We need a self-driving cart for table-grape growers. Their pickers lose much of the day walking full lugs to the packing table, and there aren't enough hands at harvest. The cart should shuttle between pickers and table on its own, with people all round it. Growers buy a few before the season, run them in dust, irrigation spray and 40 °C sun, and mend them with hand tools. Plan on 100 a year.

It carries 227 kg, with room for at least three lugs of 610 x 406 x 171 mm lying flat. Nobody should lift a lug higher than 650 mm. The rows allow a cart 1.05 m wide, and it has to turn round in a 2 m headland. I want 120 mm of ground clearance, 2 m/s on the level, and a 10 % slope fully laden, driving and parked. Keep it under 150 kg empty, because it travels on a trailer. It should work four hours, with about 2 km of laden driving, before it needs power. One person then restores it in the field without tools, lifting no more than 20 kg. Anyone must be able to stop it from either end, and it must stop when either end touches something. No single fault may defeat that, and software mustn't be needed for it. From full speed on the level it stops within 1.5 m. A dead cart must still be pushable out of the row.

Parts and labour have to stay under $9,000 a cart, or growers will hire another picker instead. We're a sheet-metal shop: we can't cut gears, and there's $15,000 for tooling in all.

---

**Decisions**

1. **What the slope and the headland ask.** I aim for 130 kg empty, so 357 kg laden, or 3,500 N. A 10 % slope needs 350 N of pull. Turning in the headland is harder, because tyres that cannot steer must scrub sideways.

2. **Four driven wheels, no steering joint.** Left and right sides run at different speeds, and the cart turns on the spot. Two driven wheels with castors would be cheaper, but two of these drives give only 295 N rated, less than the slope needs. A steered axle adds joints and cannot turn the cart in its own length.

3. **A short wheelbase.** The axles are 480 mm apart and the wheels 602 mm.
   - The pull needed to turn is about friction x 3,500 N x 240/301. The 1,970 N peak covers a friction of 0.70.
   - With the axles 800 mm apart it would cover only 0.42.
   - The price is an overhanging tray. Standing on the level, the full payload tips the cart if its centre lies more than 130 x 240/227 = 137 mm beyond an axle; hard braking lifts the far wheels well before that. Lugs stacked at the tray's end lie about 180 mm beyond.

4. **Bought wheelchair-type gearmotors.** We cannot cut gears, and the cost aim rules out special drives.
   - Each is 24 V, 400 W and 28:1, with brake and encoder. At 120 rpm on a 366 mm tyre the cart does 2.3 m/s.
   - The slope takes 350 x 0.183/4 = 16 N·m a wheel. The drive gives 27 N·m rated and 90 N·m peak. Four together pull 590 N rated, which leaves 240 N for soft ground.
   - The brake's 1.7 N·m becomes 48 N·m at the wheel, so four hold 1,040 N.
   - The worm's lead angle is about 24°, so it runs backwards once a hand lever lifts the brake. That lets people push a dead cart.
   - At rest the outer output bearing carries 876 x 144.5/63 = 2.0 kN. In a hard turn with the payload over one axle I estimate 6.3 kN against a static rating of 7.8 kN, still to be tested.

5. **Motors stand upright.** They reach 342 mm above the axle. Laid along the cart and pointing inwards, two would collide between axles 480 mm apart. Pointing outwards, they would jut 159 mm past the tyres at axle height. Upright they set the tray's underside at 531 mm, still within the lifting limit for one layer of lugs. The gear cases hang 45 mm below the axle, so the tyre gives 138 mm of clearance; a 300 mm tyre would leave 105 mm.

6. **A folded tub with four uprights.** A tube frame would still need bays for batteries and electronics.
   - The 3 mm S235 tub is 704 x 270 mm and is frame and bay in one. Its sides drop to a waist that carries the electronics box.
   - Four 5 mm S355 uprights each take one gearmotor on six M6 screws and one M8 tray bolt. Their feet lap under the floor.
   - Peak drive thrust bends an upright with 492 N x 166 mm = 82 N·m. Over the lower 206 mm of web that is 95 MPa before twist, against a yield of 355 MPa. Twist and weld fatigue are still to be worked out.

7. **A light tray with slats.** The tray is 1,250 x 920 mm, folded from 3 mm 5052 aluminium. In steel it would weigh about 13 kg more. Two large windows save another 3.5 kg. Eight welded 20 mm tubes hold the lugs above the bolt heads, and the rim stands 16 mm above them.

8. **Two lead-acid batteries.** Lithium would be lighter, but the cost aim decides. Two 12 V, 50 Ah blocks of 15 kg give 1.2 kWh. One slides out at each end after two thumb screws and a plug. Electronics, brakes and lights draw about 110 W, or 440 Wh in four hours. With rolling drag at 7 % of the weight and half the power lost, 2 km laden takes about 270 Wh. The same way back empty takes about 150 Wh, because each motor needs 3.5 A merely to turn.

9. **Stopping without software.** Each end has a stop button and a contact strip in a rubber bumper. With its end caps the bumper is as wide as the tray, 920 mm; at 892 mm it would leave 14 mm of the tray bare on either side. All four lie in two channels, each with its own force-guided relay. When either relay drops, the spring brakes close, the controllers lose their enable and the main contactor opens. A computer fault cannot hold them up.

10. **Seeing across the row.** Four stereo camera modules, two at each end, look 36° across the cart. Their four housings a cart, 400 a year, justify one small mould: ASA, 2.5 mm wall and 1° draft, parted without slides.

11. **Leads that let the tray come off.** Six leads at each end pass through a comb under the deck and plug in above the battery bay. The three from above the tray first drop between rim and bumper. Data, supply, bumper, station and antenna plugs are coded differently. Each gearmotor has one lead and one plug.

**Making, at 100 a year**

- Tub, uprights, box, tray and brackets: laser cut and folded, with tabs where they locate the welds. No press tools.
- Hubs: turned from C45, with a broached keyway.
- Battery cradles: routed from HDPE plate.
- Slats and camera wedges: sawn.
- Bumper rail and rubber profile: extruded, one simple die each.
- Box gaskets: steel-rule dies. Camera gaskets and bumper end caps: laser cut.
- Cable combs: printed in PA12.
- Bought: gearmotors, wheels, batteries, controllers, computer, screen, cameras, antennas, button stations, contact strips, connectors and fasteners.

**Assembly**

1. Press in the nuts, weld the tub and uprights in a jig, and powder coat with threads plugged.
2. Fit grommets, switch, cradles, gearmotors and lights.
3. Build the electronics box on the bench, screw it to the waist and connect it.
4. Fit hubs and wheels.
5. Weld and coat the tray, then fit cameras, screen, stations, antennas and bumpers.
6. Bolt the tray on with four M8 and plug in its leads.
7. Fit the box doors and the batteries.
8. Test every stop device with the wheels lifted.

**Check against the brief**

- 227 kg and three lugs: missed. The cart carries them safely only with the load near the middle; stacked at the tray's end, the full payload tips the cart. The lugs take 1,016 x 812 of 1,244 x 914 mm. The tray's two long rims alone would bear 54 MPa under a spread load, but 2,227 N x 100 mm/1,521 mm³ = 146 MPa with it all at the end. Welded 5052 yields at about 90 MPa, so the rims must be deepened or the shorter tray's worked out anew.
- Width: met, 920 of 1,050 mm. Headland: the swept circle of 1.67 m fits 2 m, but the turn isn't shown: with 7 % rolling drag the peak pull covers a friction of only 0.62, and the soil's must be measured.
- Lifting height: met for one layer of lugs, 570 of 650 mm over the rim, but missed for the full 227 kg; a second layer must go over 531 + 3 + 20 + 171 = 725 mm, too high to load by hand. One layer holds four lugs, which would need 57 kg each for 227 kg, more than 42 litres of grapes weigh. So the full payload takes at least two layers, and the tray must come down 75 mm or more, which the upright motors bar. The buyer must give a full lug's weight. Clearance: met, 138 mm against 120, if laden tyres sink under 18.
- Mass: met on the 130 kg estimate against 150; the first cart must be weighed.
- Speed: met, 2.3 m/s against 2. Slope, parked: met, 1,040 N of brake against 350 N. Slope, driving: met on firm ground, 590 N rated against 350 N and up to 240 N of drag. With 7 % rolling drag it takes 595 N, so long climbs on soft ground are to be tested once the motors' heating is worked out; a stronger gearmotor may be needed.
- Four hours and 2 km: to be tested; about 860 of 1,200 Wh by the sum above, and lead-acid batteries give less than their nominal charge in four hours.
- Field battery change: met, 15 of 20 kg and no tools.
- Stopping in 1.5 m: to be tested. ½ x 357 x 2.3²/1,040 gives 0.9 m, and the spinning rotors lengthen it, as does delay, 0.23 m for each 0.1 s.
- Stop button at either end, and no single fault: to be tested, after a fault analysis that covers Pause's bridging of the strips.
- Stop on touch: missed. The bumper spans the tray's full width, but covers only heights from 535 to 563 mm. A lug on the ground passes under it and a hanging cane over it, and only the cameras can see them.
- Driving itself: not shown; the model has cameras and computer, but the software must be proved in the rows.
- Pushing a dead cart: to be tested.
- Dust, spray and 40 °C: to be tested.
- Repair with hand tools: met, but computer, safety board and motor controllers can be changed only with the tray off.
- Cost and tooling: not costed; both must be priced before release. Lead-acid batteries, wheelchair gearmotors, folded sheet and a single mould serve them.

**Weak spots, none of which I accept**

- The bumper's chamber gives 27 mm of travel, enough to stop from 0.4 m/s at best, and from less once relays and brakes have taken their time. Near people the cameras must already have slowed the cart.
- The long sides have no contact strip.
- The stop buttons stand 19 mm ahead of the bumpers, so a flat wall strikes them first. That stops the cart, but it can break the button, which has only 4 mm of stroke.

**To be done next**

None of these changes is in the model that follows yet; all four hold up its release.

1. Move the axles apart and shorten the tray towards the lugs' 1,016 mm, until the full payload at either end cannot tip the cart, even braking downhill. Work out the wheelbase and the tray's rims; turning will need more pull. First get a full lug's weight from the buyer: it sets how many layers make 227 kg, and so how low the tray must be and where the motors can go.
2. Give each end a contact frame over its full width and height, in both channels, that stands ahead of the stop buttons but leaves them, batteries, cameras and scanner free.
3. Fit each end with a safety-rated laser scanner that stops the cart before it reaches anyone, whatever the software does, and lets it drive on once the way is clear. Test it in dust and spray and among hanging canes, and cost it first: two may take much of the $9,000.
4. Run contact strips, at most (1,050 - 920)/2 = 65 mm deep, along the long sides, and test how fast the cart may turn with them.

design.py (build123d, millimetres) builds the pieces and their assembly, and ends with product, the parts list, where each made piece names the folder of its shop programs. Its other words: bodies: what moves as one, the first standing still; joins: how the copies of a body hold; joints: a tree, each at 0 in the pose drawn; stops: copies that meet at the end of a range; couples: gears, screws, belts and cables; followers: pushed along until they touch; rolls: how it runs on the floor; springs: their two ends; cables: drawn only; order: each copy with the way it comes from, and how far; show: about six seconds of the product at work; along: threaded on before the wire is fixed; carries: the load of its use; yearly: how many are made in a year; spec: the ratings, loads, sizes and flows of such a product; drives: what moves each axis; tools: tool points with their payload. Part 1 of 5:

FILE: design.py
"""Grape cart: four driven wheels, skid steering, a tray for picking lugs."""

import math
from functools import cache

from build123d import *


# Wheels and tyres
AXLE_X, AXLE_Z, WHEEL_Y = 240, 183, 301
TYRE_W, CROWN_R, LUGS, LUG_SWEEP = 110, 169, 15, 20  # lugs a side; degrees from a lug's nose to its shoulder
WALL_RIB = (108, 50.6, 1.5)  # round each sidewall: radius, distance from the middle, half width
RIM_T, RIM_R, BEAD_R, WELL_R, RIM_HALF_W = 2.5, 97, 82, 74, 52
RIM_BOLTS, RIM_BOLT_PCD, VALVE_ANGLE, VALVE_Z = 6, 116, 330, 15
WHEEL_BOLTS, WHEEL_BOLT_PCD, WHEEL_BOLT_ANGLE, PILOT_D = 4, 71.4, 45, 50  # 4 on 2 13/16 in
WHEEL_ANGLES, TREAD_ANGLES = (72, 0, 0, 212), (6, 10, 0, 14)

# Hub, from the face that carries the rim
HUB_FLANGE_D, HUB_FLANGE_T, HUB_BARREL_D, HUB_BACK = 90, 10, 40, 42
HUB_PILOT_D, HUB_NOSE, HUB_RECESS_D, HUB_SEAT, HUB_CHAMFER, HUB_FILLET = PILOT_D - 0.1, 11, 36, 7, 1, 3
SHAFT_D, KEY_W, KEY_L, KEY_T1, KEY_T2 = 22, 6, 32, 3.5, 2.8  # DIN 6885 form A
SHAFT_THREAD = 24  # M10
HUB_FACE = WHEEL_Y - RIM_T

# Gearmotor: heights above the axle, widths from the worm's plane
RATED_TORQUE, PEAK_TORQUE = 27, 90  # N m at a wheel, at 22 A and 65 A, of which 3.5 A turn it idle; 400 W at 3360 rpm, 28:1
WHEEL_RPM, PAYLOAD = 120, 227  # kg
MOTOR_Y, MOTOR_D, CAP_D = 188, 96, 82
WORM_STARTS, WORM_PD, WHEEL_TEETH, WHEEL_PD, WORM_L, WHEEL_FACE = 3, 13.5, 24, 47.2, 28, 12
PINION_TEETH, GEAR_TEETH, SPUR_MODULE, SPUR_FROM, SPUR_TO, BACKLASH = 14, 49, 1.5, -23, -10, 0.1
WORM_X = (WORM_PD + WHEEL_PD) / 2
LAY_Z = SPUR_MODULE * (PINION_TEETH + GEAR_TEETH) / 2
SPUR_RATIO, WORM_RATIO = GEAR_TEETH / PINION_TEETH, WHEEL_TEETH / WORM_STARTS
CASE_FRONT, CASE_COVER_T, CASE_HALF_W, CASE_ROOM, CASE_BOSS, CASE_BOTTOM, CASE_TOP = 43, 5, 36, 24, 50, -45, 86
MOUNT_Y, MOUNT_ROWS, MOUNT_DEPTH = 29, (-3, 39, 78), 13
OUTPUT_BEARING, LAY_BEARING = (25, 52, 15), (12, 32, 10)  # 6205 and 6201
WORM_BEARING, MOTOR_BEARING = (12, 32, 10), (12, 28, 8)  # 6201 and 6001
OUTPUT_CIRCLIP, LAY_CIRCLIP = (55, 2, 4.7, 7.6), (33.7, 1.2, 3.2, 5)  # DIN 472: groove, thickness, width, gap
OUTPUT_CIRCLIP_AT, LAY_CIRCLIP_AT, GROOVE_PLAY, BOSS_WALL = CASE_ROOM + OUTPUT_BEARING[2], CASE_ROOM + LAY_BEARING[2], 0.15, 7
OUTPUT_SEAL_AT, BORE_CAP_L, SLEEVE_D, SPLINE = 43, 7, 32, (6, 26, 30, 6)  # ISO 14: count, root, tip, width
INPUT_SEAL, INPUT_SEAL_Z, WORM_BEARING_Z, COUPLING_Z, COUPLING_L = (15, 26), 77, 85, 98, 22
WORM_CIRCLIP, WORM_CIRCLIP_AT = (11.5, 1, 1.7, 3.3), WORM_BEARING_Z + WORM_BEARING[2]  # DIN 471: groove, thickness, width, lug
LAY_SEAT_D, LAY_SPACER_D, WHEEL_HUB = 15, 18, 14  # the worm wheel's seat, its spacer, and the end of its hub
TIP_BEARING, TIP_BEARING_Z, TIP_BOSS = (8, 12, 8), 22, 9  # HK0808 on the worm's hardened tip, and its boss's half width
NEEDLES, NEEDLE_D, CUP_WALL = 15, 1.5, 0.5
COUPLING_D, COUPLING_HUB_FLATS, COUPLING_HUB_L = 30, 19, 8
SHIELD_Z, CAN_Z, RING_Z, CAP_Z, CAP_TOP = 122, 130, 238, 277, 330
SHIELD_SHOULDER_D, END_PLAY = 24, 0.3  # the armature stands on its lower bearing, and the upper one floats
LOWER_BEARING_Z, UPPER_BEARING_TOP = SHIELD_Z + 3, CAP_Z - END_PLAY
STACK_Z, STACK_L, ARMATURE_D, BRUSH_Z, BRUSHES = 150, 70, 68, 253, 4
BRAKE_Z, ENCODER_Z, POWER_LEAD_Z, MOTOR_LEAD_D = 280, 309, 261, 12
BRAKE_D, BRAKE_PLATE_T, BRAKE_SLEEVE_R, PULL_ROD_R, BRIDGE_Z, BRIDGE_T = 70, 3, 31, 26, 321, 3
LINING, LINING_T, AIR_GAP = (40, 54), 4, 0.4  # the brake's disc, and how far the coil lifts the plate
BRAKE_PLATE_Z = BRAKE_Z + LINING_T
LEVER_L, LEVER_W, LEVER_H, LEVER_HUB_D, LEVER_TURN, LEVER_STOP_R = 55, 12, 6, 26, 90, 25  # the brake's hand release
PIVOT_D, STUD_D, RELEASE_PIN_D = 14, 8, 3
FREE_PLAY, HAND_LIFT, CAM_RAMP, CAM_END = 1, 0.3, (10, 70), 105  # the play follows the lining's wear; degrees from the pin
RELEASE_PIN_Z = CAP_TOP + LEVER_H + FREE_PLAY + RELEASE_PIN_D / 2
BALL_D, DIMPLE, DETENT_WIRE, DETENT_L = 3, 0.7, 0.5, 10  # the lever's detent
BALL_AT, DETENT_Z = (PIVOT_D + BALL_D) / 2 - DIMPLE, CAP_TOP + LEVER_H / 2
DETENT_AT = BALL_AT + math.sqrt(DETENT_WIRE * (BALL_D - DETENT_WIRE))  # where the spring bears on the ball
SPRING_D, SPRING_WIRE, SPRING_TURNS, SPRING_L = 27, 2.5, 2.5, 13  # the brake's spring
SPRING_Z = BRAKE_PLATE_Z + BRAKE_PLATE_T
MOTOR_X = AXLE_X - WORM_X
SLEEVE_END = HUB_FACE - HUB_BACK - MOTOR_Y
SHAFT_END = HUB_FACE + HUB_SEAT - 1 - MOTOR_Y
KEY_AT = SLEEVE_END + 3 + KEY_L / 2

# Tub
TUB_X, TUB_Y, TUB_T = 352, 135, 3
TUB_BOTTOM, TUB_WAIST, TRAY_Z, TOWER_X = 156, 365, 531, 164
LEDGE_W, RELIEF = 32, 4
TAB_L, TAB_PLAY, FLOOR_TABS = 30, 0.5, (-230, 0, 230)
SIDE_HOLE = (319, 265, 7)
LIGHT_LEAD = (270, 385)
GROMMET_HOLE, MOTOR_GROMMET_HOLE, GROMMET_LIP = 20, 40, 2
GROMMETS = {GROMMET_HOLE: (15, 25), MOTOR_GROMMET_HOLE: (32, 46)}  # bore and flange; the leads' plugs pass
SWITCH_AT, SWITCH_CUT, SWITCH_RIM, SWITCH_HOLES = (-322, 430), (28.7, 22), (31, 25, 2.2), 56
SWITCH_COAT, SWITCH_GRIP = 0.2, (2.7, 4)  # room for powder in the cut-out; the barbs' slope behind the rim, from and to
SWITCH_DEPTH, SWITCH_TAB, SWITCH_TILT = 17, 9, 8
DRAIN_X, DRAIN_D = 120, 12

# Uprights, which carry the gearmotors and the tray
UPRIGHT_X, UPRIGHT_T, UPRIGHT_R = AXLE_X + CASE_FRONT + CASE_COVER_T, 5, 8
UPRIGHT_W, UPRIGHT_TOP_W, UPRIGHT_KNEE, UPRIGHT_BOTTOM = 92, 42, 370, TUB_BOTTOM - UPRIGHT_T
FOOT_L, FOOT_TIP_L, FOOT_STRAIGHT, TOP_FLANGE_L = 57, 24, 16, 50
UPRIGHT_TABS, FOOT_LAP = (205, 305), 28
TIE_HOLE = (207, 345, 18)
TRAY_BOLT, TRAY_BOLT_HOLE = (320, 157), 12  # the wide hole takes up the weldment's scatter
BACKING_W, BACKING_T, BACKING_FROM, BACKING_TO = 36, 5, 170, 340
BACKING_Z = (BACKING_FROM + BACKING_TO - TAB_PLAY) / 2  # it hangs on the tabs for welding
LIGHT_Y, LIGHT_Z, LIGHT_L, LIGHT_W, LIGHT_H, LIGHT_EAR, LIGHT_PITCH = 170, 345, 75, 46, 18, 8, 54

# End panel, retainer and battery
PANEL_T, PANEL_TOP, PANEL_EAR, BAY_TOP, BAY_Y = 2, 450, 322, 356, 108
SHELF_L, SHELF_TAB_X, SHELF_TAB_L = 98, 270, 20
KNOB_Y, KNOB_Z = 121, 342
RETAINER_T, RETAINER_FROM, RETAINER_TO, TONGUE_Y, TONGUE_Z, LIP_L = 3, 325, 354, (-72, 98), 302, 20
PAD_T, PAD_FITTED, PAD_W, PAD_H, PAD_Z = 10, 6.5, 100, 20, 319  # EPDM sponge, squeezed 35 % with about 90 N
BATTERY_L, BATTERY_W, BATTERY_H = 165, 197, 170  # group of 12 V 50 Ah
BATTERY_X = TUB_X - PAD_FITTED - BATTERY_L / 2
POLE_X, POLE_Y, POLE_D, POLE_H, POLE_THREAD = -55, 70, 16, 4, 10
BOOT_W, BOOT_H, BOOT_REACH, BOOT_SEAT = 22, 14, 35, 8
CRADLE_T, CRADLE_HALF_W, CRADLE_BACK, CRADLE_L, RUNNER_T, RUNNER_W = 15, 125, 16, 150, 3, 25
CRADLE_PLAY, CRADLE_LEAD, CRADLE_R, RAMP_L, RAMP_TIP = 1.5, 20, 6.5, 20, 0.4
CRADLE_SCREWS, CRADLE_SCREW_Y, CRADLE_SINK, CRADLE_SINK_D = (25, 95), 112, 6, 10
CRADLE_X, BATTERY_Z = BATTERY_X - BATTERY_L / 2, TUB_BOTTOM + TUB_T + RUNNER_T
KEEPER_T, KEEPER_BAR, KEEPER_TONGUE, KEEPER_PLAY = 3, 14, (45, 90), 3  # from the battery's back
KEEPER_RAMP, KEEPER_RAMP_ANGLE, KEEPER_Z = 24, 25, BATTERY_Z + BATTERY_H + KEEPER_PLAY
PLUG_AT, PLUG_TILT, PLUG_L, PLUG_POLES = (439, 110, 226), 48, 40, 16

# Electronics box
BOX_X, BOX_Y, BOX_H, BOX_T = 160, 156, 156, 2
SEAL_T, SEAL_GAP, SEAL_W, STANDOFF_D = 5.5, 4, 10, 7.1  # EPDM sponge, squeezed down to the screws' standoffs
WALL_Y, WALL_H = BOX_Y - BOX_T - SEAL_GAP, BOX_H - BOX_T - SEAL_GAP
BOX_RETURN, BOX_SCREW, TOP_SCREW, SEAM = 22, (125, 117), (147, 110), 0.3
BOX_FLOOR, BOX_SCREW_HOLE = TUB_WAIST + BOX_T, 8
DOOR_X, DOOR_DROP, DOOR_RETURN, DOOR_TOP = BOX_X - 2, 3, 16, WALL_H - 2  # the doors come out between the motors
DOOR_SCREWS = ((0, 13), (-125, 137), (125, 137))  # the upper two
SKIRT_H, SKIRT_PLAY = 14, 1  # the lid's skirts hang over doors and end walls
BATTERY_GLAND, SWITCH_GLAND = (92, 392), (62, 420)  # the second in the rear wall only
MOTOR_SOCKET, LIGHT_SOCKET = (22, 418), (70, 458)  # one of each to either side
SOCKET_Y, SOCKET_Z = (-100, -60, -20, 20, 60, 100), 492  # the tray's leads: their glands in the box and their sockets
SOCKET_X, SOCKET_PANEL_Y, SOCKET_PANEL_TOP, SOCKET_FOOT, SOCKET_FOOT_SCREW = 334, 126, 510, 26, (320, 80)
VENT_L, VENT_W, VENT_PITCH, VENTS = 50, 4, 9, 7
FAN_S, FAN_T, FAN_PITCH, FAN_BORE, FILTER_S, FILTER_T, FAN_Z = 80, 25, 71.5, 76, 88, SEAL_GAP, 440
SIDE_WINDOW = BOX_X - 16 - FILTER_S / 2 - SEAL_W  # the length of each of a side's two windows
GUARD_T, GUARD_RINGS = 1.6, (8, 15.5, 23, 30.5, 38)  # the fan's wire guard
GRILLE, GRILLE_W = ((14, 24), (24, 38), (34, 45)), 5  # radius and length in degrees of the fan's slots
HOOD_W, HOOD_H, HOOD_D = 130, 112, 35
DEVICE_FOOT = 3
CONTROLLER_X, CONTROLLER, CONTROLLER_HOLES = 80, (76, 120, 30), (56, 132)
FUSE_AT, CONTACTOR_AT, POST_AT, CONVERTER_AT, DEVICE_PITCH = (92, 92), (0, 92), (-92, -92), (85, -92), 68
FUSE_STUDS, CONTACTOR_STUDS, STUD_Z, LOGIC_FUSE_AT = 40, 28, 25, (18, 17)
PILLAR, PILLAR_H = (95, 117), 70
CARRIER_X, CARRIER_Y, CARRIER_NOTCH = 122, 125, (FILTER_S + 4, 13)
CARRIER_Z = BOX_FLOOR + PILLAR_H + BOX_T
COMPUTER_AT, COMPUTER, COMPUTER_HOLES = (20, -68), (120, 110, 40), (95, 85)
ROUTER_AT, ROUTER, RECEIVER_AT, RECEIVER, SMALL_PITCH = (-84, 62), (74, 83, 25), (-94, -88), (56, 40, 18), 40
BOARD_AT, BOARD_L, BOARD_W, BOARD_T, BOARD_R, BOARD_INSET, BOARD_LIFT = (38, 58), 160, 100, 1.6, 3, 5, 8
BOARD_TOP, TERMINAL_H = CARRIER_Z + BOARD_LIFT + BOARD_T, 10
BOARD_PLUGS = {  # on the board
    "supply": (26, 42), "converter": (46, 42), "contactor": (-24, 42), "fan": (-48, 42), "router": (-60, 42),
    "front station": (73, 26), "front bumper": (73, 6), "front left brake": (73, -10), "front right brake": (73, -24),
    "rear station": (-73, 26), "rear bumper": (-73, 6), "rear left brake": (-73, -10), "rear right brake": (-73, -24),
    "rear left light": (-62, -43), "rear right light": (-51, -43), "front right light": (52, -43), "front left light": (63, -43),
    "switch": (-39, -43), "rear controller": (-20, -43), "computer": (15, -43), "front controller": (35, -43)}

# Tray
TRAY_X, TRAY_Y, TRAY_H, TRAY_T, TRAY_R = 625, 460, 39, 3, 4
WINDOW_X, WINDOW_Y, DECK_Y, DECK_NECK_Y, DECK_TAPER, WINDOW_R = 560, 415, 250, 185, (265, 350), 25
SLATS, SLAT_PITCH, SLAT, SLAT_WALL = 8, 139, 20, 3
SLAT_L, DECK_Z = 2 * (TRAY_Y - TRAY_T - TRAY_R), TRAY_Z + TRAY_T
SLAT_TOP = DECK_Z + SLAT
DECK_HOLE, RIM_HOLE, SPARE_D = (-140, 165), (130, 556), 8  # one in the deck, and one in the rim at each end
CLIP_X, CLIP_Y, CLIP_RISE = 604, (160, 230, 300), 3.5  # under the deck
COMB_X, COMB_T, COMB_H, COMB_HALF_W, COMB_DROP, COMB_SCREW_Y = 460, 12, 28, 126, 19, 118
COMB_LEADS, COMB_GRIP = (5, 5, 5, 5, 6, 4), 0.3

# Bumpers and the brackets behind them
BRACKET_T, BRACKET_R, BRACKET_BOTTOM = 3, 4, 538
RAIL_GAP = 8  # the tray's leads go down between rim and rail, outside the load
RAIL_X, RAIL_Z, RAIL_L, RAIL_D, RAIL_H, RAIL_WALL, RAIL_MOUTH = TRAY_X + RAIL_GAP, 549, 914, 11, 21, 2, 10.6
BUMPER_D, BUMPER_H, BUMPER_NECK, BUMPER_WALL, END_CAP_T = 62, 28, 16, 3, 3
STRIP_D, STRIP_PLAY = 12, 0.8  # across its bore, and between the caps
FOOT_PLAY = 0.5  # of the profile's foot in the rail
STRIP_X, STRIP_L = BUMPER_D - BUMPER_WALL - STRIP_D / 2, RAIL_L - STRIP_PLAY
LEAD_NOTCH_D, LEAD_NOTCH_X, LEAD_NOTCH_Y = 8, STRIP_X - 3, RAIL_L / 2 - 3  # it breaks out of the profile's end
STATION_Y, STATION_Z, STATION_L, STATION_H, STATION_D, STATION_LID, BUTTON_PITCH = 234, 599, 136, 68, 50, 38, 32
STATION_GLAND, LID_SCREWS, LID_SPARE_HOLES = 27, (114, 48), (96, 53)
BUTTON_D, STOP_HEAD_D, COLLAR_H, BUTTON_STROKE, STOP_STROKE = 27, 35, 13, 2, 4
STATION_HOLES, BRACKET_PITCH = (116, 42), 70
RAIL_SCREW_Y, SPACER_FLATS = (105, 315, 420), 13  # to either side, clear of the brackets
RAIL_HOLES = [s * y for s in (-1, 1) for y in RAIL_SCREW_Y]
MIDDLE_HOLES, STATION_BRACKET_HOLES = ([y + s * BRACKET_PITCH / 2 for s in (-1, 1)] for y in (0, STATION_Y))
SCREEN_Z, SCREEN_W, SCREEN_H, SCREEN_D, BEZEL_D, DISPLAY, DISPLAY_RISE, VESA = 640, 206, 133, 32, 16, (146, 92), 4, 75
SCREEN_BACK_INSET, SCREEN_LEAD_Y = 9, (-78, -66)  # the leads
SCREEN_BRACKET_W, SCREEN_BRACKET_TOP, SCREEN_BRACKET_T, SCREEN_BRACKET_R, SCREEN_FLANGE = 110, 700, 5, 8, 30
SCREEN_FOOT_X, SCREEN_FOOT_SCREW = 478, (515, BRACKET_PITCH / 2)  # the foot ends under the last slat
PORT_COVER, PORT_COVER_Z, PORT_SCREW_Z = (36, 8), 16, -8
TYPE_PLATE, TYPE_PLATE_PITCH = (15, 100, 0.8), 88
TYPE_PLATE_X = (SCREEN_BRACKET_T - SCREEN_FLANGE - SCREEN_BRACKET_R) / 2
ANTENNA_Z, ANTENNA_LEG_W, ANTENNA_SHELF_Y = 628, 104, (-130, 150)
ANTENNA_X, ANTENNA_SHELF_W = 20, 52  # the shelf ends 24 behind the bumper's nose
DOME_Y, CELL_ANTENNA_Y, DOME_H, COAX_D = -92, 60, 32, 4.8
TIE_Z, TIE_PITCH, TIE_W = (578, 598), 12, 2.5

# Cameras
CAMERA_T, CAMERA_X, CAMERA_Z, CARRIER_EAR_Y = 2, 596, 490, 121
CAMERA_TOP, CAMERA_BOTTOM, GUARD_L, GUARD_NOTCH = 517, 464, 78, 28  # the guard ends 21 behind the bumper's nose
HANGER_X, HANGER_BOTTOM, HANGER_SCREWS, CHEEK_SCREWS, CHEEK_SCREW_Z = (470, 592), 488, ((515, 112), (580, 112)), (525, 565), 503
HOUSING_Y, HOUSING_H, HOUSING_FLANGE, HOUSING_WALL, HOUSING_DRAFT = (4, 116), 44, 2.5, 2.5, 1
HOUSING_BODY_Y, HOUSING_R, HOUSING_SCREWS, HOUSING_SCREW_Z = (17, 105), 14, (10, 110.5), 14
RIB_Z, RIB_T, RIB_L, RIB_H = 4.5, 2, 55, 9
FACE_AT, FACE_ANGLE = (44, 58), 36  # the window's middle, and how far it looks across the cart
WINDOW_L, WINDOW_H, WINDOW_T, OPENING = 86, 25, 2, (64, 20)
MODULE_L, MODULE_H, MODULE_D, MODULE_SET, MODULE_PITCH = 71, 14, 10, 7.5, 36
WEDGE_BAR, WEDGE_Y, WEDGE_ANGLE = (40, 20), 56, 18  # the module's bracket: its bar, the middle of its foot, its lean
MODULE_FOOT_SCREWS, FOOT_THREAD, SEALING_WASHER = (50, 68), 9, (3.2, 7, 0.5)
CAMERA_LEAD_Y = 90
GASKET_T, GASKET_GAP, GASKET_LAP, STOP_D = 3, 2, 2, 6.4  # EPDM sponge, squeezed by a third down to four stops

# Picking lugs
LUG_L, LUG_W, LUG_H, LUG_WALL, LUG_RIM = 610, 406, 171, 2.5, 24
LUG_TOP, LUG_FOOT, LUG_BULGE, LUG_BULGE_L = (280, 179), (266, 164), 14, 185
LUG_HOLE_PITCH, LUG_HOLE_ROWS = 30, (50, 89, 128)
LUG_PLACES, LUG_SKEW = ((234, -257), (-315, -298), (157, 276)), 5

# Standard parts
CLEAR = {3: 3.4, 4: 4.5, 5: 5.5, 6: 6.6, 8: 9}  # ISO 273
CLINCH = {3: (4.2, 6.3, 1.5), 4: (5.4, 7.9, 2), 5: (6.4, 8.7, 2), 6: (8.7, 11, 4)}  # hole, body, height
M6_WASHER, THICK_WASHER, HUB_WASHER = (6.4, 12, 1.6), (8.4, 23, 4), (10.5, 28, 4)  # ISO 7089, DIN 6340
WELD_NUT = (10.5, 14, 6.5)  # DIN 929 M8: hole, flats, height
SIDE_GROMMETS = {MOTOR_GROMMET_HOLE: (MOTOR_X, AXLE_Z + POWER_LEAD_Z), GROMMET_HOLE: LIGHT_LEAD}

# P-clip for the battery's leads, in the side's hole
CLAMP_D = 15  # diameter of the cable, pipe or hose that it holds
CLAMP_W = 15  # width of the steel band
CLAMP_T = 1  # thickness of the band
CLAMP_LINER = 1.8  # thickness of the rubber under the band
CLAMP_BEND = 1.5  # inner radius of the upper leg's bend
CLAMP_HOLE = 6.4  # screw hole
CLAMP_HX = 16.0  # from the bundle's axis to the screw
CLAMP_END = 23.5  # from the bundle's axis to the legs' end
CLAMP_RUN = 7.08  # straight rubber on the lower leg
CLAMP_ARC = 292  # how far the rubber goes round the loop
CLAMP_WIDE = 17.4  # width over the rubber
CLAMP_RISE, CLAMP_LEGS = CLAMP_D / 2 + CLAMP_LINER + CLAMP_T, 2 * CLAMP_T + 0.2

# Keyed connectors on the box and the socket panels. No plug enters a socket of another job
CONNECTORS = {  # panel thread, flange, mating thread, the plug's diameter and length, contacts, the key's angle
    "Data": (16, 20, 12, 16, 50, 8, 45), "Bumper": (16, 20, 12, 15, 50, 4, 135), "Supply": (16, 20, 12, 16, 50, 4, 270),
    "Light": (12, 15, 8, 10, 36, 3, 90), "Motor": (25, 32, 20, 30, 62, 10, 90)}
CONNECTOR_SEAT = 4  # how far a lead lies in its plug

# The button stations' M12 panel socket, IEC 61076-2-101
SOCKET_SPOTS = [(-1.206, 2.472), (-2.684, 0.599), (-2.141, -1.725), (0.014, -2.75), (2.159, -1.704), (2.678, 0.625), (1.181, 2.484),
                (0, 0)]  # contacts' places, x and y
SOCKET_PIND = 0.8  # pin diameter of the plug
SOCKET_KEYS = [90]  # keyways round the insert, only indicated
SOCKET_RIBS = []  # ribs round the insert in place of keyways (B), only indicated
SOCKET_KEYW = 0.9  # width of keyway or rib, only indicated
SOCKET_MATE = 12  # inner thread, which takes the screw of a cable plug with pins, pitch 1 mm
SOCKET_CORE = 8.4  # insert diameter
SOCKET_DEEP = 9  # depth of the room for the plug
SOCKET_THREAD = 16  # thread in the panel
SOCKET_FACE = 4  # front end above the seat
SOCKET_TAIL = 15  # housing behind the seat
SOCKET_CUP = 4  # length of the solder ends
SOCKET_BOOT = 8  # the moulding over them
SOCKET_L = 23  # length overall
SOCKET_FLANGE = 20  # flange diameter
SOCKET_FZ = 0  # where the flange begins
SOCKET_FT = 4  # flange thickness
SOCKET_NUT = 19  # nut across flats
SOCKET_NZ = -5  # where the nut begins
SOCKET_NUTT = 3  # nut thickness

# The button stations' M12 cable plug
M12_PLUG_SPOTS = SOCKET_SPOTS  # pins' places, x and y
M12_PLUG_PIND = 0.8  # pin diameter
M12_PLUG_THREAD = 12  # ring's outside thread, pitch 1 mm; a plug with pins screws into its socket
M12_PLUG_REACH = 8.5  # thread length
M12_PLUG_RINGD = 20  # grip diameter of the ring
M12_PLUG_RINGL = 14  # ring length
M12_PLUG_CUPD = 10  # diameter of the cup round the pins
M12_PLUG_CORE = 8.7  # bore of the cup
M12_PLUG_BODY = 19  # body diameter
M12_PLUG_TURN = 26  # from the front end to the bend
M12_PLUG_ANGLE = 0  # bend
M12_PLUG_ARM = 29  # from the bend to the cable's end
M12_PLUG_CABLE = 6.5  # thickest cable
PLUG_END, PLUG_SEAT = SOCKET_FACE - M12_PLUG_REACH + M12_PLUG_TURN + M12_PLUG_ARM, 12

CUT = Mode.SUBTRACT
X, Y, Z = Vector(1, 0, 0), Vector(0, 1, 0), Vector(0, 0, 1)
SIDES = (-1, 1)


def disc(d, z0, z1, mode=Mode.ADD):
    """A cylinder about z."""
    with Locations((0, 0, (z0 + z1) / 2)):
        Cylinder(d / 2, abs(z1 - z0), mode=mode)


def block(x, y, z, mode=Mode.ADD):
    """A box over three spans."""
    with Locations((sum(x) / 2, sum(y) / 2, sum(z) / 2)):
        Box(abs(x[1] - x[0]), abs(y[1] - y[0]), abs(z[1] - z[0]), mode=mode)


def hexagon(flats, z0, z1, mode=Mode.ADD):
    """A hexagon about z."""
    with BuildPart() as prism:
        with BuildSketch(Plane.XY.offset(z0)):
            RegularPolygon(flats / 2, 6, major_radius=False)
        extrude(amount=z1 - z0)
    add(prism.part, mode=mode)


def turned(*points, mode=Mode.ADD):
    """A profile of (r, z), revolved about z."""
    with BuildSketch(Plane.XZ) as profile:
        Polygon(*points, align=None)
    revolve(profile.sketch, Axis.Z, mode=mode)


def fold(start, end, first, second, t, r):
    """A square bend about the line from start to end; first and second point from there to its two flats."""
    run = Vector(end) - Vector(start)
    with BuildSketch(Plane(start, first, first.cross(second))) as section:
        Circle(r + t)
        Circle(r, mode=CUT)
        Rectangle(r + t, r + t, align=Align.MIN, mode=Mode.INTERSECT)
    extrude(section.sketch, run.length, run.normalized())


def span(half):
    return -half, half


def grid(x, y):
    """Four points, x and y to either side."""
    return [(a * x, b * y) for a in SIDES for b in SIDES]


def facing(point, way, across=None):
    """A place whose z points that way."""
    return Plane(origin=point, x_dir=across, z_dir=way).location


def corner(sketch, *points):
    """The vertices of a sketch that lie at those points."""
    return [v for v in sketch.vertices() if any(math.dist((v.X, v.Y), p) < 0.01 for p in points)]


# ---------------------------------------------------------------- chassis

CRADLE_HOLES = [p for x in CRADLE_SCREWS for p in grid(CRADLE_X + x, CRADLE_SCREW_Y)]


@cache
def make_tub_side():
    """Origin: the middle of the outer face's lower edge; y points into the tub."""
    t, high, waist = TUB_T, TRAY_Z - TUB_BOTTOM, TUB_WAIST - TUB_BOTTOM
    ledge = TOWER_X - RELIEF
    with BuildPart() as side:
        with BuildSketch(Plane.XZ):
            Rectangle(2 * TUB_X, high, align=(Align.CENTER, Align.MIN))
            with Locations((0, waist - 2 * t)):
                Rectangle(2 * TOWER_X, high, align=(Align.CENTER, Align.MIN), mode=CUT)
            with Locations(*[(s * (TOWER_X - RELIEF / 2), waist - 2 * t) for s in SIDES]):
                SlotCenterToCenter(RELIEF, RELIEF, rotation=90, mode=CUT)
            with Locations(*[(x, 0) for x in FLOOR_TABS]):
                Rectangle(TAB_L + TAB_PLAY, 2 * t, mode=CUT)
            for s in SIDES:
                with Locations(*[(s * (UPRIGHT_X + UPRIGHT_T / 2), z - TUB_BOTTOM) for z in UPRIGHT_TABS]):
                    Rectangle(UPRIGHT_T + TAB_PLAY, TAB_L + TAB_PLAY, mode=CUT)
                with Locations((s * SHELF_TAB_X, PANEL_TOP - TUB_BOTTOM - t / 2)):
                    Rectangle(SHELF_TAB_L + TAB_PLAY, t, mode=CUT)
                with Locations((s * SIDE_HOLE[0], SIDE_HOLE[1] - TUB_BOTTOM)):
                    Circle(SIDE_HOLE[2] / 2, mode=CUT)
                for d, (x, z) in SIDE_GROMMETS.items():
                    with Locations((s * x, z - TUB_BOTTOM)):
                        Circle(d / 2, mode=CUT)
            with Locations((SWITCH_AT[0], SWITCH_AT[1] - TUB_BOTTOM)):
                Rectangle(*(size + SWITCH_COAT for size in SWITCH_CUT), mode=CUT)
                with GridLocations(0, SWITCH_HOLES, 1, 2):
                    Circle(CLEAR[4] / 2, mode=CUT)
        extrude(amount=-t)
        fold((-ledge, 2 * t, waist - 2 * t), (ledge, 2 * t, waist - 2 * t), -Y, Z, t, t)
        block(span(ledge), (2 * t, LEDGE_W), (waist - t, waist))
        with Locations(*[(s * BOX_SCREW[0], TUB_Y - BOX_SCREW[1], 0) for s in SIDES]):
            disc(CLINCH[6][0], waist - t, waist, CUT)
        with Locations(*[(s * PILLAR[0], TUB_Y - PILLAR[1], 0) for s in SIDES]):
            disc(CLINCH[4][1] + 3, waist - t, waist, CUT)  # clears the pillars' nuts
    return side.part


@cache
def make_tub_floor():
    with BuildPart() as floor:
        with BuildSketch():
            Rectangle(2 * TUB_X, 2 * (TUB_Y - TUB_T))
            with Locations(*[(x, 0) for x in FLOOR_TABS]):
                Rectangle(TAB_L, 2 * TUB_Y)
            with Locations(*CRADLE_HOLES):
                Circle(CLINCH[5][0] / 2, mode=CUT)
            with Locations(*grid(DRAIN_X, CRADLE_SCREW_Y)):
                Circle(DRAIN_D / 2, mode=CUT)
        extrude(amount=TUB_T)
    return floor.part


@cache
def make_left_upright():
    """Origin: the foot's underside, where the gearmotor's face meets the tub."""
    t, high, knee = UPRIGHT_T, TRAY_Z - UPRIGHT_BOTTOM, UPRIGHT_KNEE - UPRIGHT_BOTTOM
    bend = UPRIGHT_R + t
    with BuildPart() as upright:
        with BuildSketch(Plane.YZ) as web:
            Polygon((0, bend), (UPRIGHT_W, bend), (UPRIGHT_W, knee), (UPRIGHT_TOP_W, high - bend), (0, high - bend), align=None)
            fillet(corner(web, (UPRIGHT_W, knee)), 20)
            with Locations(*[(0, z - UPRIGHT_BOTTOM) for z in UPRIGHT_TABS]):
                Rectangle(2 * (TUB_T + BACKING_T), TAB_L)
            with Locations(*[(MOTOR_Y - TUB_Y + s * MOUNT_Y, AXLE_Z + z - UPRIGHT_BOTTOM) for s in SIDES for z in MOUNT_ROWS]):
                Circle(CLEAR[6] / 2, mode=CUT)
            with Locations((TIE_HOLE[0] - TUB_Y, TIE_HOLE[1] - UPRIGHT_BOTTOM)):
                Circle(TIE_HOLE[2] / 2, mode=CUT)
            with Locations((LIGHT_Y - TUB_Y, LIGHT_Z - UPRIGHT_BOTTOM)):
                Circle(7, mode=CUT)  # passes the light's plug
                with GridLocations(0, LIGHT_PITCH, 1, 2):
                    Circle(2, mode=CUT)  # M4
        extrude(amount=t)
        fold((bend, 0, bend), (bend, UPRIGHT_W, bend), -X, -Z, t, UPRIGHT_R)
        with BuildSketch():
            Polygon((bend, 0), (FOOT_L, 0), (FOOT_L, FOOT_STRAIGHT), (FOOT_TIP_L, UPRIGHT_W), (bend, UPRIGHT_W), align=None)
            with Locations((FOOT_L, 0)):  # laps under the floor, into which it leads the wheel's thrust
                Rectangle(FOOT_L - bend - t, FOOT_LAP, align=Align.MAX)
        extrude(amount=t)
        fold((bend, 0, high - bend), (bend, UPRIGHT_TOP_W, high - bend), -X, Z, t, UPRIGHT_R)
        with BuildSketch(Plane.XY.offset(high - t)) as top:
            with Locations((bend, 0)):
                Rectangle(TOP_FLANGE_L - bend, UPRIGHT_TOP_W, align=Align.MIN)
            fillet(corner(top, (TOP_FLANGE_L, UPRIGHT_TOP_W)), 8)
            with Locations((TRAY_BOLT[0] - UPRIGHT_X, TRAY_BOLT[1] - TUB_Y)):
                Circle(WELD_NUT[0] / 2, mode=CUT)
        extrude(amount=t)
    return upright.part


@cache
def make_right_upright():
    left = make_left_upright()
    with BuildPart() as upright:
        mirror(left, Plane.XZ)
    return upright.part


@cache
def make_backing_plate():
    middle = (BACKING_FROM + BACKING_TO) / 2
    with BuildPart() as plate:
        with BuildSketch():
            RectangleRounded(BACKING_W, BACKING_TO - BACKING_FROM, 6)
            with Locations(*[(0, z - middle) for z in UPRIGHT_TABS]):
                Rectangle(UPRIGHT_T + TAB_PLAY, TAB_L + TAB_PLAY, mode=CUT)
        extrude(amount=BACKING_T)
    return plate.part


@cache
def make_end_panel():
    """Origin: the middle of the top outer corner."""
    t, half = PANEL_T, TUB_Y - TUB_T
    with BuildPart() as panel:
        with BuildSketch(Plane.YZ) as front:
            with Locations((0, -2 * t)):
                Rectangle(2 * half, PANEL_TOP - PANEL_EAR - 2 * t, align=(Align.CENTER, Align.MAX))
            with Locations((0, BAY_TOP - PANEL_TOP)):
                Rectangle(2 * BAY_Y, PANEL_TOP - PANEL_EAR, align=(Align.CENTER, Align.MAX), mode=CUT)
            fillet(corner(front, *[(s * BAY_Y, z - PANEL_TOP) for s in SIDES for z in (BAY_TOP, PANEL_EAR)]), 3)
            with Locations(*[(s * KNOB_Y, KNOB_Z - PANEL_TOP) for s in SIDES]):
                Circle(CLINCH[5][0] / 2, mode=CUT)
        extrude(amount=-t)
        fold((-2 * t, -half, -2 * t), (-2 * t, half, -2 * t), X, Z, t, t)
        block((-SHELF_L, -2 * t), span(half), (-t, 0))
        with Locations((SHELF_TAB_X - TUB_X, 0, -t / 2)):
            Box(SHELF_TAB_L, 2 * TUB_Y, t)
        with Locations(*[(SOCKET_FOOT_SCREW[0] - TUB_X, s * SOCKET_FOOT_SCREW[1]) for s in SIDES]):
            disc(CLINCH[5][0], -t, 0, CUT)
    return panel.part


@cache
def make_socket_panel():
    """Origin: on the shelf, under the middle of the outer face. It holds the sockets for the tray's plugs in the open."""
    t, b, half = BOX_T, 2 * BOX_T, SOCKET_PANEL_Y
    with BuildPart() as panel:
        with BuildSketch(Plane.YZ) as front:
            with Locations((0, b)):
                Rectangle(2 * half, SOCKET_PANEL_TOP - PANEL_TOP - b, align=(Align.CENTER, Align.MIN))
            fillet(front.vertices().group_by(Axis.Y)[-1], 5)
            with Locations(*[(y, SOCKET_Z - PANEL_TOP) for y in SOCKET_Y]):
                Circle(SOCKET_THREAD / 2 + 0.2, mode=CUT)
        extrude(amount=-t)
        fold((-b, -half, b), (-b, half, b), X, -Z, t, t)
        with BuildSketch() as foot:
            with Locations((-b, 0)):
                Rectangle(SOCKET_FOOT - b, 2 * half, align=(Align.MAX, Align.CENTER))
            fillet(foot.vertices().group_by(Axis.X)[0], 5)
            with Locations(*[(SOCKET_FOOT_SCREW[0] - SOCKET_X, s * SOCKET_FOOT_SCREW[1]) for s in SIDES]):
                Circle(CLEAR[5] / 2, mode=CUT)
        extrude(amount=t)
    return panel.part


@cache
def make_battery_retainer():
    """Origin: between the thumb screws, on the face against the panel."""
    t, low = RETAINER_T, TONGUE_Z - KNOB_Z
    with BuildPart() as retainer:
        with BuildSketch(Plane.YZ) as bar:
            with Locations((0, (RETAINER_FROM + RETAINER_TO) / 2 - KNOB_Z)):
                RectangleRounded(2 * (TUB_Y - TUB_T), RETAINER_TO - RETAINER_FROM, 10)
            with Locations((TONGUE_Y[0], low + 2 * t)):
                Rectangle(TONGUE_Y[1] - TONGUE_Y[0], -low - 2 * t, align=Align.MIN)
            fillet(corner(bar, *[(y, RETAINER_FROM - KNOB_Z) for y in TONGUE_Y]), t)
            with GridLocations(2 * KNOB_Y, 0, 2, 1):
                Circle(CLEAR[5] / 2, mode=CUT)
        extrude(amount=t)
        fold((2 * t, TONGUE_Y[0], low + 2 * t), (2 * t, TONGUE_Y[1], low + 2 * t), -X, -Z, t, t)
        with BuildSketch(Plane.XY.offset(low)) as lip:
            with Locations((2 * t, TONGUE_Y[0])):
                Rectangle(LIP_L - 2 * t, TONGUE_Y[1] - TONGUE_Y[0], align=Align.MIN)
            fillet(lip.vertices().group_by(Axis.X)[-1], 5)
        extrude(amount=t)
    return retainer.part


@cache
def make_retainer_pad():
    with BuildPart() as pad:
        with BuildSketch():
            RectangleRounded(PAD_W, PAD_H, 4)
        extrude(amount=PAD_T)
    return pad.part


@cache
def make_battery_keeper():
    """Origin: over the battery's back. Its lip takes the pad's push; its tongue, between the poles, leads the battery in and holds it down."""
    t, half, (reach, wide) = KEEPER_T, TUB_Y - TUB_T, KEEPER_TONGUE
    root, bend = Plane.YZ.offset(reach), Axis((reach, 0, 2 * t), -Y)
    with BuildPart() as keeper:
        block((-t, 0), span(half), (PAD_Z - PAD_H / 2 - KEEPER_Z, -t))
        fold((t, -half, -t), (t, half, -t), -X, Z, t, t)
        with BuildSketch() as bar:
            with Locations((t, 0)):
                Rectangle(KEEPER_BAR - t, 2 * half, align=(Align.MIN, Align.CENTER))
                Rectangle(reach - t, wide, align=(Align.MIN, Align.CENTER))
            fillet(corner(bar, *[(KEEPER_BAR, s * wide / 2) for s in SIDES]), 8)
        extrude(amount=t)
        with BuildSketch(root) as section:
            Rectangle(wide, t, align=(Align.CENTER, Align.MIN))
        revolve(section.sketch, bend, KEEPER_RAMP_ANGLE)
        extrude(section.sketch.rotate(bend, KEEPER_RAMP_ANGLE), KEEPER_RAMP)
    return keeper.part


def cradle_room():
    """The battery's room in its cradle: a lead-in at the mouth, relieved corners at the stop."""
    half, relief = BATTERY_W / 2 + CRADLE_PLAY, CRADLE_R * 0.7
    with BuildSketch() as room:
        Polygon((0, -half), (CRADLE_L - CRADLE_LEAD, -half), (CRADLE_L + 2 * CRADLE_LEAD, -half - 15), (CRADLE_L + 2 * CRADLE_LEAD, half + 15),
                (CRADLE_L - CRADLE_LEAD, half), (0, half), align=None)
        with Locations(*[(relief, s * (half - relief)) for s in SIDES]):
            Circle(CRADLE_R + 0.5)
    return room.sketch


def cradle_outline():
    """A U: the stop, and two runners that reach the floor's lip."""
    inner = BATTERY_W / 2 - RUNNER_W
    with BuildSketch() as outline:
        with Locations((-CRADLE_BACK, 0)):
            RectangleRounded(CRADLE_L + CRADLE_BACK, 2 * CRADLE_HALF_W, 5, align=(Align.MIN, Align.CENTER))
        Rectangle(CRADLE_L + RAMP_L, BATTERY_W, align=(Align.MIN, Align.CENTER))
        fillet(corner(outline, *[(CRADLE_L, s * BATTERY_W / 2) for s in SIDES]), CRADLE_R)
        RectangleRounded(2 * CRADLE_L, 2 * inner, 10, align=(Align.MIN, Align.CENTER), mode=CUT)
    return outline.sketch


@cache
def make_battery_cradle():
    """Origin: the underside, at the middle of the stop's face."""
    outline, room = cradle_outline(), cradle_room()
    with BuildPart() as cradle:
        extrude(outline, CRADLE_T, Z)
        extrude(Pos(0, 0, RUNNER_T) * room, CRADLE_T, Z, mode=CUT)
        with BuildSketch(Plane.XZ):
            Polygon((CRADLE_L, RUNNER_T), (CRADLE_L + RAMP_L, RAMP_TIP), (CRADLE_L + RAMP_L, RUNNER_T), align=None)
        extrude(amount=CRADLE_HALF_W, both=True, mode=CUT)
        with Locations(*[(x, s * CRADLE_SCREW_Y, CRADLE_T) for x in CRADLE_SCREWS for s in SIDES]):
            CounterBoreHole(CLEAR[5] / 2, CRADLE_SINK_D / 2, CRADLE_SINK)
    return cradle.part


@cache
def make_battery():
    with BuildPart() as battery:
        with BuildSketch():
            RectangleRounded(BATTERY_L, BATTERY_W, 5)
        extrude(amount=BATTERY_H)
        fillet(battery.edges().group_by(Axis.Z)[-1], 2)
        with Locations(*[(POLE_X, s * POLE_Y, 0) for s in SIDES]):
            disc(POLE_D, BATTERY_H, BATTERY_H + POLE_H)  # poles
            disc(6, BATTERY_H + POLE_H - POLE_THREAD, BATTERY_H + POLE_H, CUT)  # M6
        with Locations((20, 0, BATTERY_H)):
            Box(30, BATTERY_W - 50, 3, mode=CUT)  # valve strip
    return battery.part


@cache
def pole_boot():
    """Origin: the pole's foot; the lead leaves along +x. A ring lug lies in it, on plus with a fuse link."""
    with BuildPart() as boot:
        with BuildSketch():
            with Locations((-BOOT_W / 2, 0)):
                RectangleRounded(BOOT_REACH + BOOT_W / 2, BOOT_W, 5, align=(Align.MIN, Align.CENTER))
            Circle(CLEAR[6] / 2, mode=CUT)
        extrude(amount=BOOT_H)
        disc(POLE_D + 0.4, 0, POLE_H, CUT)
        disc(12, BOOT_SEAT, BOOT_H, CUT)  # its flap over the screw is left out
    return boot.part


@cache
def make_clamp_band():
    r, b = CLAMP_D / 2 + CLAMP_LINER + CLAMP_T / 2, CLAMP_BEND + CLAMP_T / 2  # to the middle of the band: the loop, the upper leg's bend
    zl, zu = r + CLAMP_T / 2, 1.5 * CLAMP_T + 0.2
    fall = math.asin((zl - zu - b) / (r + b))
    xb = (r + b) * math.cos(fall)
    deg = math.degrees(fall)
    with BuildPart() as band:
        with BuildLine(Plane.XZ) as path:
            Line((CLAMP_END, CLAMP_T / 2), (0, CLAMP_T / 2))
            CenterArc((0, zl), r, -90, -270 - deg)
            CenterArc((xb, zu + b), b, 180 - deg, 90 + deg)
            Line((xb, zu), (CLAMP_END, zu))
        with BuildSketch(Plane(origin=(CLAMP_END, 0, CLAMP_T / 2), x_dir=(0, 1, 0), z_dir=(-1, 0, 0))):
            Rectangle(CLAMP_W, CLAMP_T)
        sweep(path=path.line)
        with Locations((CLAMP_HX, 0)):
            Cylinder(CLAMP_HOLE / 2, 10, mode=Mode.SUBTRACT)
        fillet(band.edges().filter_by(Axis.Z).group_by(Axis.X)[-1], 0.4 * CLAMP_W)  # the legs' rounded ends
    return band.part


@cache
def make_clamp_liner():
    r = CLAMP_D / 2 + CLAMP_LINER  # the band's inside
    zl = r + CLAMP_T
    with BuildPart() as liner:
        with BuildSketch(Plane.YZ) as channel:  # a channel that grips the band's edges
            with Locations((0, (CLAMP_T + CLAMP_LINER - 0.8) / 2)):
                Rectangle(CLAMP_WIDE, CLAMP_T + CLAMP_LINER + 0.8)
            with Locations((0, CLAMP_T / 2)):
                Rectangle(CLAMP_W + 0.1, CLAMP_T + 0.1, mode=Mode.SUBTRACT)
            with Locations((0, -0.5)):
                Rectangle(CLAMP_W - 4, 1.2, mode=Mode.SUBTRACT)
        extrude(amount=CLAMP_RUN)
        revolve(channel.sketch, axis=Axis((0, 0, zl), (0, 1, 0)), revolution_arc=CLAMP_ARC)
        split(bisect_by=Plane.XY)  # the screw presses the lips flat on the face below
    return liner.part


@cache
def make_battery_plug():
    """One of two like halves that mate at x = 0; the leads leave along +x."""
    with BuildPart() as plug:
        block((0, PLUG_L), span(18), span(8))
        block((-8, 0), span(18), (0, 8))
        block((0, 8), span(18), (-8, 0), CUT)
        with Locations(*[(PLUG_L - 5 - 5 * k, s * 18, 0) for k in range(4) for s in SIDES]):
            Box(2, 3, 16, mode=CUT)
        with Locations(*[facing((PLUG_L, s * PLUG_POLES / 2, 0), X) for s in SIDES]):
            disc(11, -6, 0, CUT)
    return plug.part


def snap_in(deep):
    """Rim, body and two barbs of what snaps into the switch's cut-out; z = 0 on the panel."""
    long, wide = (size - 0.3 for size in SWITCH_CUT)
    with BuildSketch() as rim:
        RectangleRounded(*SWITCH_RIM[:2], 1)
    extrude(rim.sketch, SWITCH_RIM[2], Z)
    block(span(long / 2), span(wide / 2), (-deep, 0))
    with BuildSketch(Plane.XZ) as barbs:
        Polygon(*[(s * (long / 2 + out), z) for s in SIDES for out, z in ((0, -SWITCH_GRIP[0]), (0.65, -SWITCH_GRIP[1]), (0, 1 - deep))[::s]], align=None)
    extrude(barbs.sketch, wide / 4, both=True)


@cache
def make_power_switch():
    with BuildPart() as housing:
        snap_in(SWITCH_DEPTH)
        block(span(SWITCH_CUT[0] / 2 - 1.2), span(SWITCH_CUT[1] / 2 - 1), (-6, SWITCH_RIM[2]), CUT)
        with GridLocations(0, SWITCH_CUT[1] / 2, 1, 2):
            block(span(0.4), span(3.15), (-SWITCH_DEPTH - SWITCH_TAB, -SWITCH_DEPTH))  # 6.3 push-on tabs
    return housing.part


@cache
def make_switch_rocker():
    """Origin: on its pivot."""
    r = SWITCH_CUT[0] / 2 - 1.5
    with BuildPart() as rocker:
        with BuildSketch(Plane.XZ):
            Circle(r)
            Polygon((0, 1.5), (-r, 3.5), (-r, -2), (r, -2), (r, 3.5), align=None, mode=Mode.INTERSECT)
        extrude(amount=SWITCH_CUT[1] / 2 - 1, both=True)
    return rocker.part

@cache
def make_switch_blank():
    with BuildPart() as blank:
        snap_in(10)
        block(span(SWITCH_CUT[0] / 2 - 1.4), span(SWITCH_CUT[1] / 2 - 1.4), (-10, 0), CUT)
    return blank.part


@cache
def make_work_light():
    with BuildPart() as light:
        with BuildSketch():
            RectangleRounded(LIGHT_L, LIGHT_W, 20)
        extrude(amount=LIGHT_EAR)
        with BuildSketch(Plane.XY.offset(LIGHT_EAR)):
            RectangleRounded(LIGHT_L - 6, LIGHT_W - 6, 17)
        extrude(amount=LIGHT_H - LIGHT_EAR, taper=12)
        with GridLocations(LIGHT_PITCH, 0, 2, 1):
            disc(CLEAR[4], 0, LIGHT_H, CUT)
            disc(9, LIGHT_EAR, LIGHT_H, CUT)
        disc(24, LIGHT_H - 3, LIGHT_H, CUT)
    return light.part


@cache
def make_light_lens():
    with BuildPart() as lens:
        disc(24, LIGHT_H - 3, LIGHT_H + 3)
        fillet(lens.edges().sort_by(Axis.Z)[-1], 4)
    return lens.part


# ---------------------------------------------------------------- wheels

@cache
def make_hub():
    """Origin: the face that carries the rim; z points outward."""
    c, bore, barrel, flange, pilot, recess = HUB_CHAMFER, SHAFT_D / 2, HUB_BARREL_D / 2, HUB_FLANGE_D / 2, HUB_PILOT_D / 2, HUB_RECESS_D / 2
    with BuildPart() as hub:
        with BuildSketch(Plane.XZ) as profile:
            Polygon((bore, -HUB_BACK), (barrel, -HUB_BACK), (barrel, -HUB_FLANGE_T), (flange, -HUB_FLANGE_T), (flange, 0), (pilot, 0),
                    (pilot, HUB_NOSE), (recess, HUB_NOSE), (recess, HUB_SEAT), (bore, HUB_SEAT), align=None)
            chamfer(corner(profile, (bore, -HUB_BACK), (barrel, -HUB_BACK), (flange, -HUB_FLANGE_T), (flange, 0), (pilot, HUB_NOSE),
                           (recess, HUB_NOSE)), c)
            fillet(corner(profile, (barrel, -HUB_FLANGE_T)), HUB_FILLET)
        revolve(axis=Axis.Z)
        with PolarLocations(WHEEL_BOLT_PCD / 2, WHEEL_BOLTS, WHEEL_BOLT_ANGLE):
            disc(8, -HUB_FLANGE_T, 0, CUT)  # M8
        block((0, bore + KEY_T2), span(KEY_W / 2), (-HUB_BACK, HUB_SEAT), CUT)
    return hub.part


@cache
def make_hub_key():
    with BuildPart() as key:
        with BuildSketch():
            SlotOverall(KEY_L, KEY_W)
        extrude(amount=KEY_W)
    return key.part


@cache
def make_inner_rim():
    t = RIM_T
    with BuildPart() as rim:
        with BuildSketch(Plane.XZ):
            with BuildLine():
                FilletPolyline((PILOT_D / 2, 0), (WELL_R, 0), (WELL_R, 22), (BEAD_R, 28), (BEAD_R, 41), (RIM_R - 2, 46),
                               (RIM_R, RIM_HALF_W), radius=5)
                offset(amount=t, side=Side.LEFT)
            make_face()
        revolve(axis=Axis.Z)
        disc(PILOT_D, -1, t + 1, CUT)
        with PolarLocations(WHEEL_BOLT_PCD / 2, WHEEL_BOLTS, WHEEL_BOLT_ANGLE):
            disc(CLEAR[8], 0, t, CUT)
        with PolarLocations(RIM_BOLT_PCD / 2, RIM_BOLTS):
            disc(CLEAR[6], 0, t, CUT)
    return rim.part


@cache
def make_outer_rim():
    plain = make_inner_rim()
    with BuildPart() as rim:
        add(plain)
        with Locations(Rot(0, 0, VALVE_ANGLE) * facing((WELL_R, 0, VALVE_Z), X)):
            disc(10, -6, 2, CUT)
    return rim.part


@cache
def make_rim_bolt():
    with BuildPart() as bolt:  # M6 and its lock nut as one
        disc(6, -RIM_T - 7, RIM_T)
        hexagon(10, RIM_T, RIM_T + 4)
        hexagon(10, -RIM_T - 5, -RIM_T)
    return bolt.part


def casing(wall):
    """The section of the tyre's casing, so far inside its skin."""
    half = [(BEAD_R + 13, 45.5 - wall), (122, TYRE_W / 2 - wall), (147 - 0.5 * wall, 50 - 0.9 * wall), (161 - 0.9 * wall, 35 - 0.4 * wall)]
    with BuildSketch(Plane.XZ) as section:
        with BuildLine():
            Spline(*half, (CROWN_R - wall, 0), *[(r, -z) for r, z in reversed(half)])
            Polyline(half[0], (BEAD_R, 40 - wall), (BEAD_R, wall - 40), (half[0][0], -half[0][1]))
        make_face()
    return section.sketch


@cache
def make_tyre():
    stations = (  # of a lug: z, share of the sweep, top, width
        (-8, 0, AXLE_Z, 12), (8, 0.33, AXLE_Z, 18), (24, 0.62, AXLE_Z - 2, 18), (38, 0.84, AXLE_Z - 5, 16), (51, 1, AXLE_Z - 11, 14))
    with BuildPart() as lug:
        for z, share, top, wide in stations:
            with BuildSketch(Plane.XY.offset(z).rotated((0, 0, LUG_SWEEP * share))):
                Polygon((top - 30, -wide / 2 - 5), (top - 0.6, -wide / 2), (top - 0.6, wide / 2), (top - 30, wide / 2 + 5), align=None)
        loft()
    other = lug.part.mirror(Plane.XY).rotate(Axis.Z, 180 / LUGS)
    skin, air = casing(0), casing(8)
    with BuildPart() as tyre:
        revolve(skin, Axis.Z)
        with Locations(*[(0, 0, s * WALL_RIB[1]) for s in SIDES]):
            Torus(WALL_RIB[0], WALL_RIB[2])
        with PolarLocations(0, LUGS):
            add([lug.part, other])
        revolve(air, Axis.Z, mode=CUT)
    return tyre.part


@cache
def make_inner_tube():
    outside, inside = casing(8.1), casing(9.3)
    with BuildPart() as tube:
        with BuildSketch(Plane.XZ):
            add(Plane.XZ.to_local_coords(outside))
            Polygon((WELL_R, -20), (BEAD_R + 1, -27), (BEAD_R + 1, 27), (WELL_R, 20), align=None)
            with BuildSketch(mode=CUT):
                add(Plane.XZ.to_local_coords(inside))
                with Locations((BEAD_R, 0)):
                    Rectangle(2.4, TYRE_W, mode=CUT)
                Polygon((WELL_R + 1.2, -19.4), (BEAD_R + 2, -26), (BEAD_R + 2, 26), (WELL_R + 1.2, 19.4), align=None)
        revolve(axis=Axis.Z)
        with Locations(Rot(0, 0, VALVE_ANGLE) * Pos(WELL_R - 8, 0, VALVE_Z)):
            Sphere(4.4)
            with Locations(Rot(0, 90, 0)):
                disc(8, 0, 8.6)
            with Locations(Rot(0, -20, 0)):
                disc(8, 0, 20)
    return tube.part


# ---------------------------------------------------------------- gearmotor, bought complete
# The case and the motor are alike for all four wheels; the two shafts go in from either side.

def toothed(teeth, pitch_d, module, helix=0):
    """The transverse section of an involute gear with a tooth on +x."""
    r, pressure = pitch_d / 2, math.atan(math.tan(math.radians(20)) / math.cos(math.radians(helix)))
    base, root, tip = r * math.cos(pressure), r - 1.25 * module, r + module
    half = (math.pi * r / teeth - BACKLASH / math.cos(math.radians(helix))) / pitch_d + math.tan(pressure) - pressure

    def flank(at, k, s):
        a = math.acos(min(base / at, 1))
        turn = 2 * math.pi * k / teeth + s * (half - math.tan(a) + a)
        return at * math.cos(turn), at * math.sin(turn)

    start = max(base, root)
    with BuildSketch() as section:
        with BuildLine():
            for k in range(teeth):
                for s in SIDES:
                    ThreePointArc(*[flank(at, k, s) for at in (start, (start + tip) / 2, tip)])
                    if root < start:
                        Line(flank(root, k, s), flank(start, k, s))
                RadiusArc(flank(tip, k, -1), flank(tip, k, 1), -tip)
                RadiusArc(flank(root, k, 1), flank(root, k + 1, -1), -root)
        make_face()
    return section.sketch.face()


def helical(teeth, pitch_d, helix, width, phase):
    """Right-hand teeth about z = 0, where the first stands at phase."""
    module = pitch_d / teeth * math.cos(math.radians(helix))
    twist = math.degrees(width * math.tan(math.radians(helix)) / (pitch_d / 2))
    section = Pos(0, 0, -width / 2) * Rot(0, 0, phase - twist / 2) * toothed(teeth, pitch_d, module, helix)
    return Solid.extrude_linear_with_rotation(section, (0, 0, 0), (0, 0, width), twist)


LEAD_ANGLE = math.degrees(math.atan(WORM_STARTS * WHEEL_PD / WHEEL_TEETH / WORM_PD))


@cache
def make_gear_case():
    """Origin: on the output axis, in the worm's plane; the cover lies toward +x."""
    back = -WORM_X - 16
    with BuildPart() as case:
        with BuildSketch(Plane.XZ) as outline:
            Polygon((back, CASE_BOTTOM), (CASE_FRONT, CASE_BOTTOM), (CASE_FRONT, CASE_TOP), (back, CASE_TOP), align=None)
            fillet(corner(outline, (back, CASE_BOTTOM)), 32)
        extrude(amount=CASE_HALF_W, both=True)
        with BuildSketch(Plane.XZ):
            Circle(OUTPUT_BEARING[1] / 2 + BOSS_WALL)
            with Locations((0, LAY_Z / 2)):
                SlotCenterToCenter(LAY_Z, LAY_BEARING[1] + 2 * BOSS_WALL, rotation=90)
        extrude(amount=CASE_BOSS, both=True)
        with Locations((-WORM_X, 0, 0)):
            with Locations((0, 0, INPUT_SEAL_Z - 5)):
                Cone(24, MOTOR_D / 2 - 4, 22, align=(Align.CENTER, Align.CENTER, Align.MIN))
            disc(MOTOR_D - 8, INPUT_SEAL_Z + 17, SHIELD_Z - 8)
            disc(MOTOR_D, SHIELD_Z - 8, SHIELD_Z)
            with PolarLocations(MOTOR_D / 2 - 7, 2):
                disc(15, COUPLING_Z - 6, SHIELD_Z - 8)  # lugs of the motor's tie bolts
        with BuildSketch(Plane.XZ) as room:
            Polygon((back + 5, CASE_BOTTOM + 5), (CASE_FRONT, CASE_BOTTOM + 5), (CASE_FRONT, INPUT_SEAL_Z - 1),
                    (back + 5, INPUT_SEAL_Z - 1), align=None)
            fillet(corner(room, (back + 5, CASE_BOTTOM + 5)), 27)
        extrude(amount=CASE_ROOM, both=True, mode=CUT)
        block((back + 4, TIP_BOSS - WORM_X), span(TIP_BOSS), (LAY_Z - WORM_L, LAY_Z - WORM_L / 2 - 3))  # carries the worm's tip
        with Locations((-WORM_X, 0, 0)):
            disc(TIP_BEARING[1], LAY_Z - WORM_L + 2, LAY_Z - WORM_L / 2 - 3, CUT)  # R6: the cup is pressed in
            disc(INPUT_SEAL[1], INPUT_SEAL_Z - 2, WORM_BEARING_Z, CUT)
            disc(WORM_BEARING[1], WORM_BEARING_Z, SHIELD_Z, CUT)
            disc(LAY_CIRCLIP[0], WORM_CIRCLIP_AT, WORM_CIRCLIP_AT + LAY_CIRCLIP[1] + GROOVE_PLAY, CUT)  # holds the bearing on its shoulder
            disc(MOTOR_D - 30, COUPLING_Z + 2, SHIELD_Z, CUT)
        for z, bearing, (groove, thick, *_), at in ((0, OUTPUT_BEARING, OUTPUT_CIRCLIP, OUTPUT_CIRCLIP_AT),
                                                    (LAY_Z, LAY_BEARING, LAY_CIRCLIP, LAY_CIRCLIP_AT)):
            with Locations(facing((0, 0, z), -Y, X)):
                disc(bearing[1], -CASE_BOSS, CASE_BOSS, CUT)
                for s in SIDES:  # a circlip behind each bearing locates the shaft both ways
                    disc(groove, s * at, s * (at + thick + GROOVE_PLAY), CUT)
        with Locations(*[facing((CASE_FRONT, s * MOUNT_Y, z), X) for s in SIDES for z in MOUNT_ROWS]):
            disc(6, -MOUNT_DEPTH, 0, CUT)  # M6
    return case.part
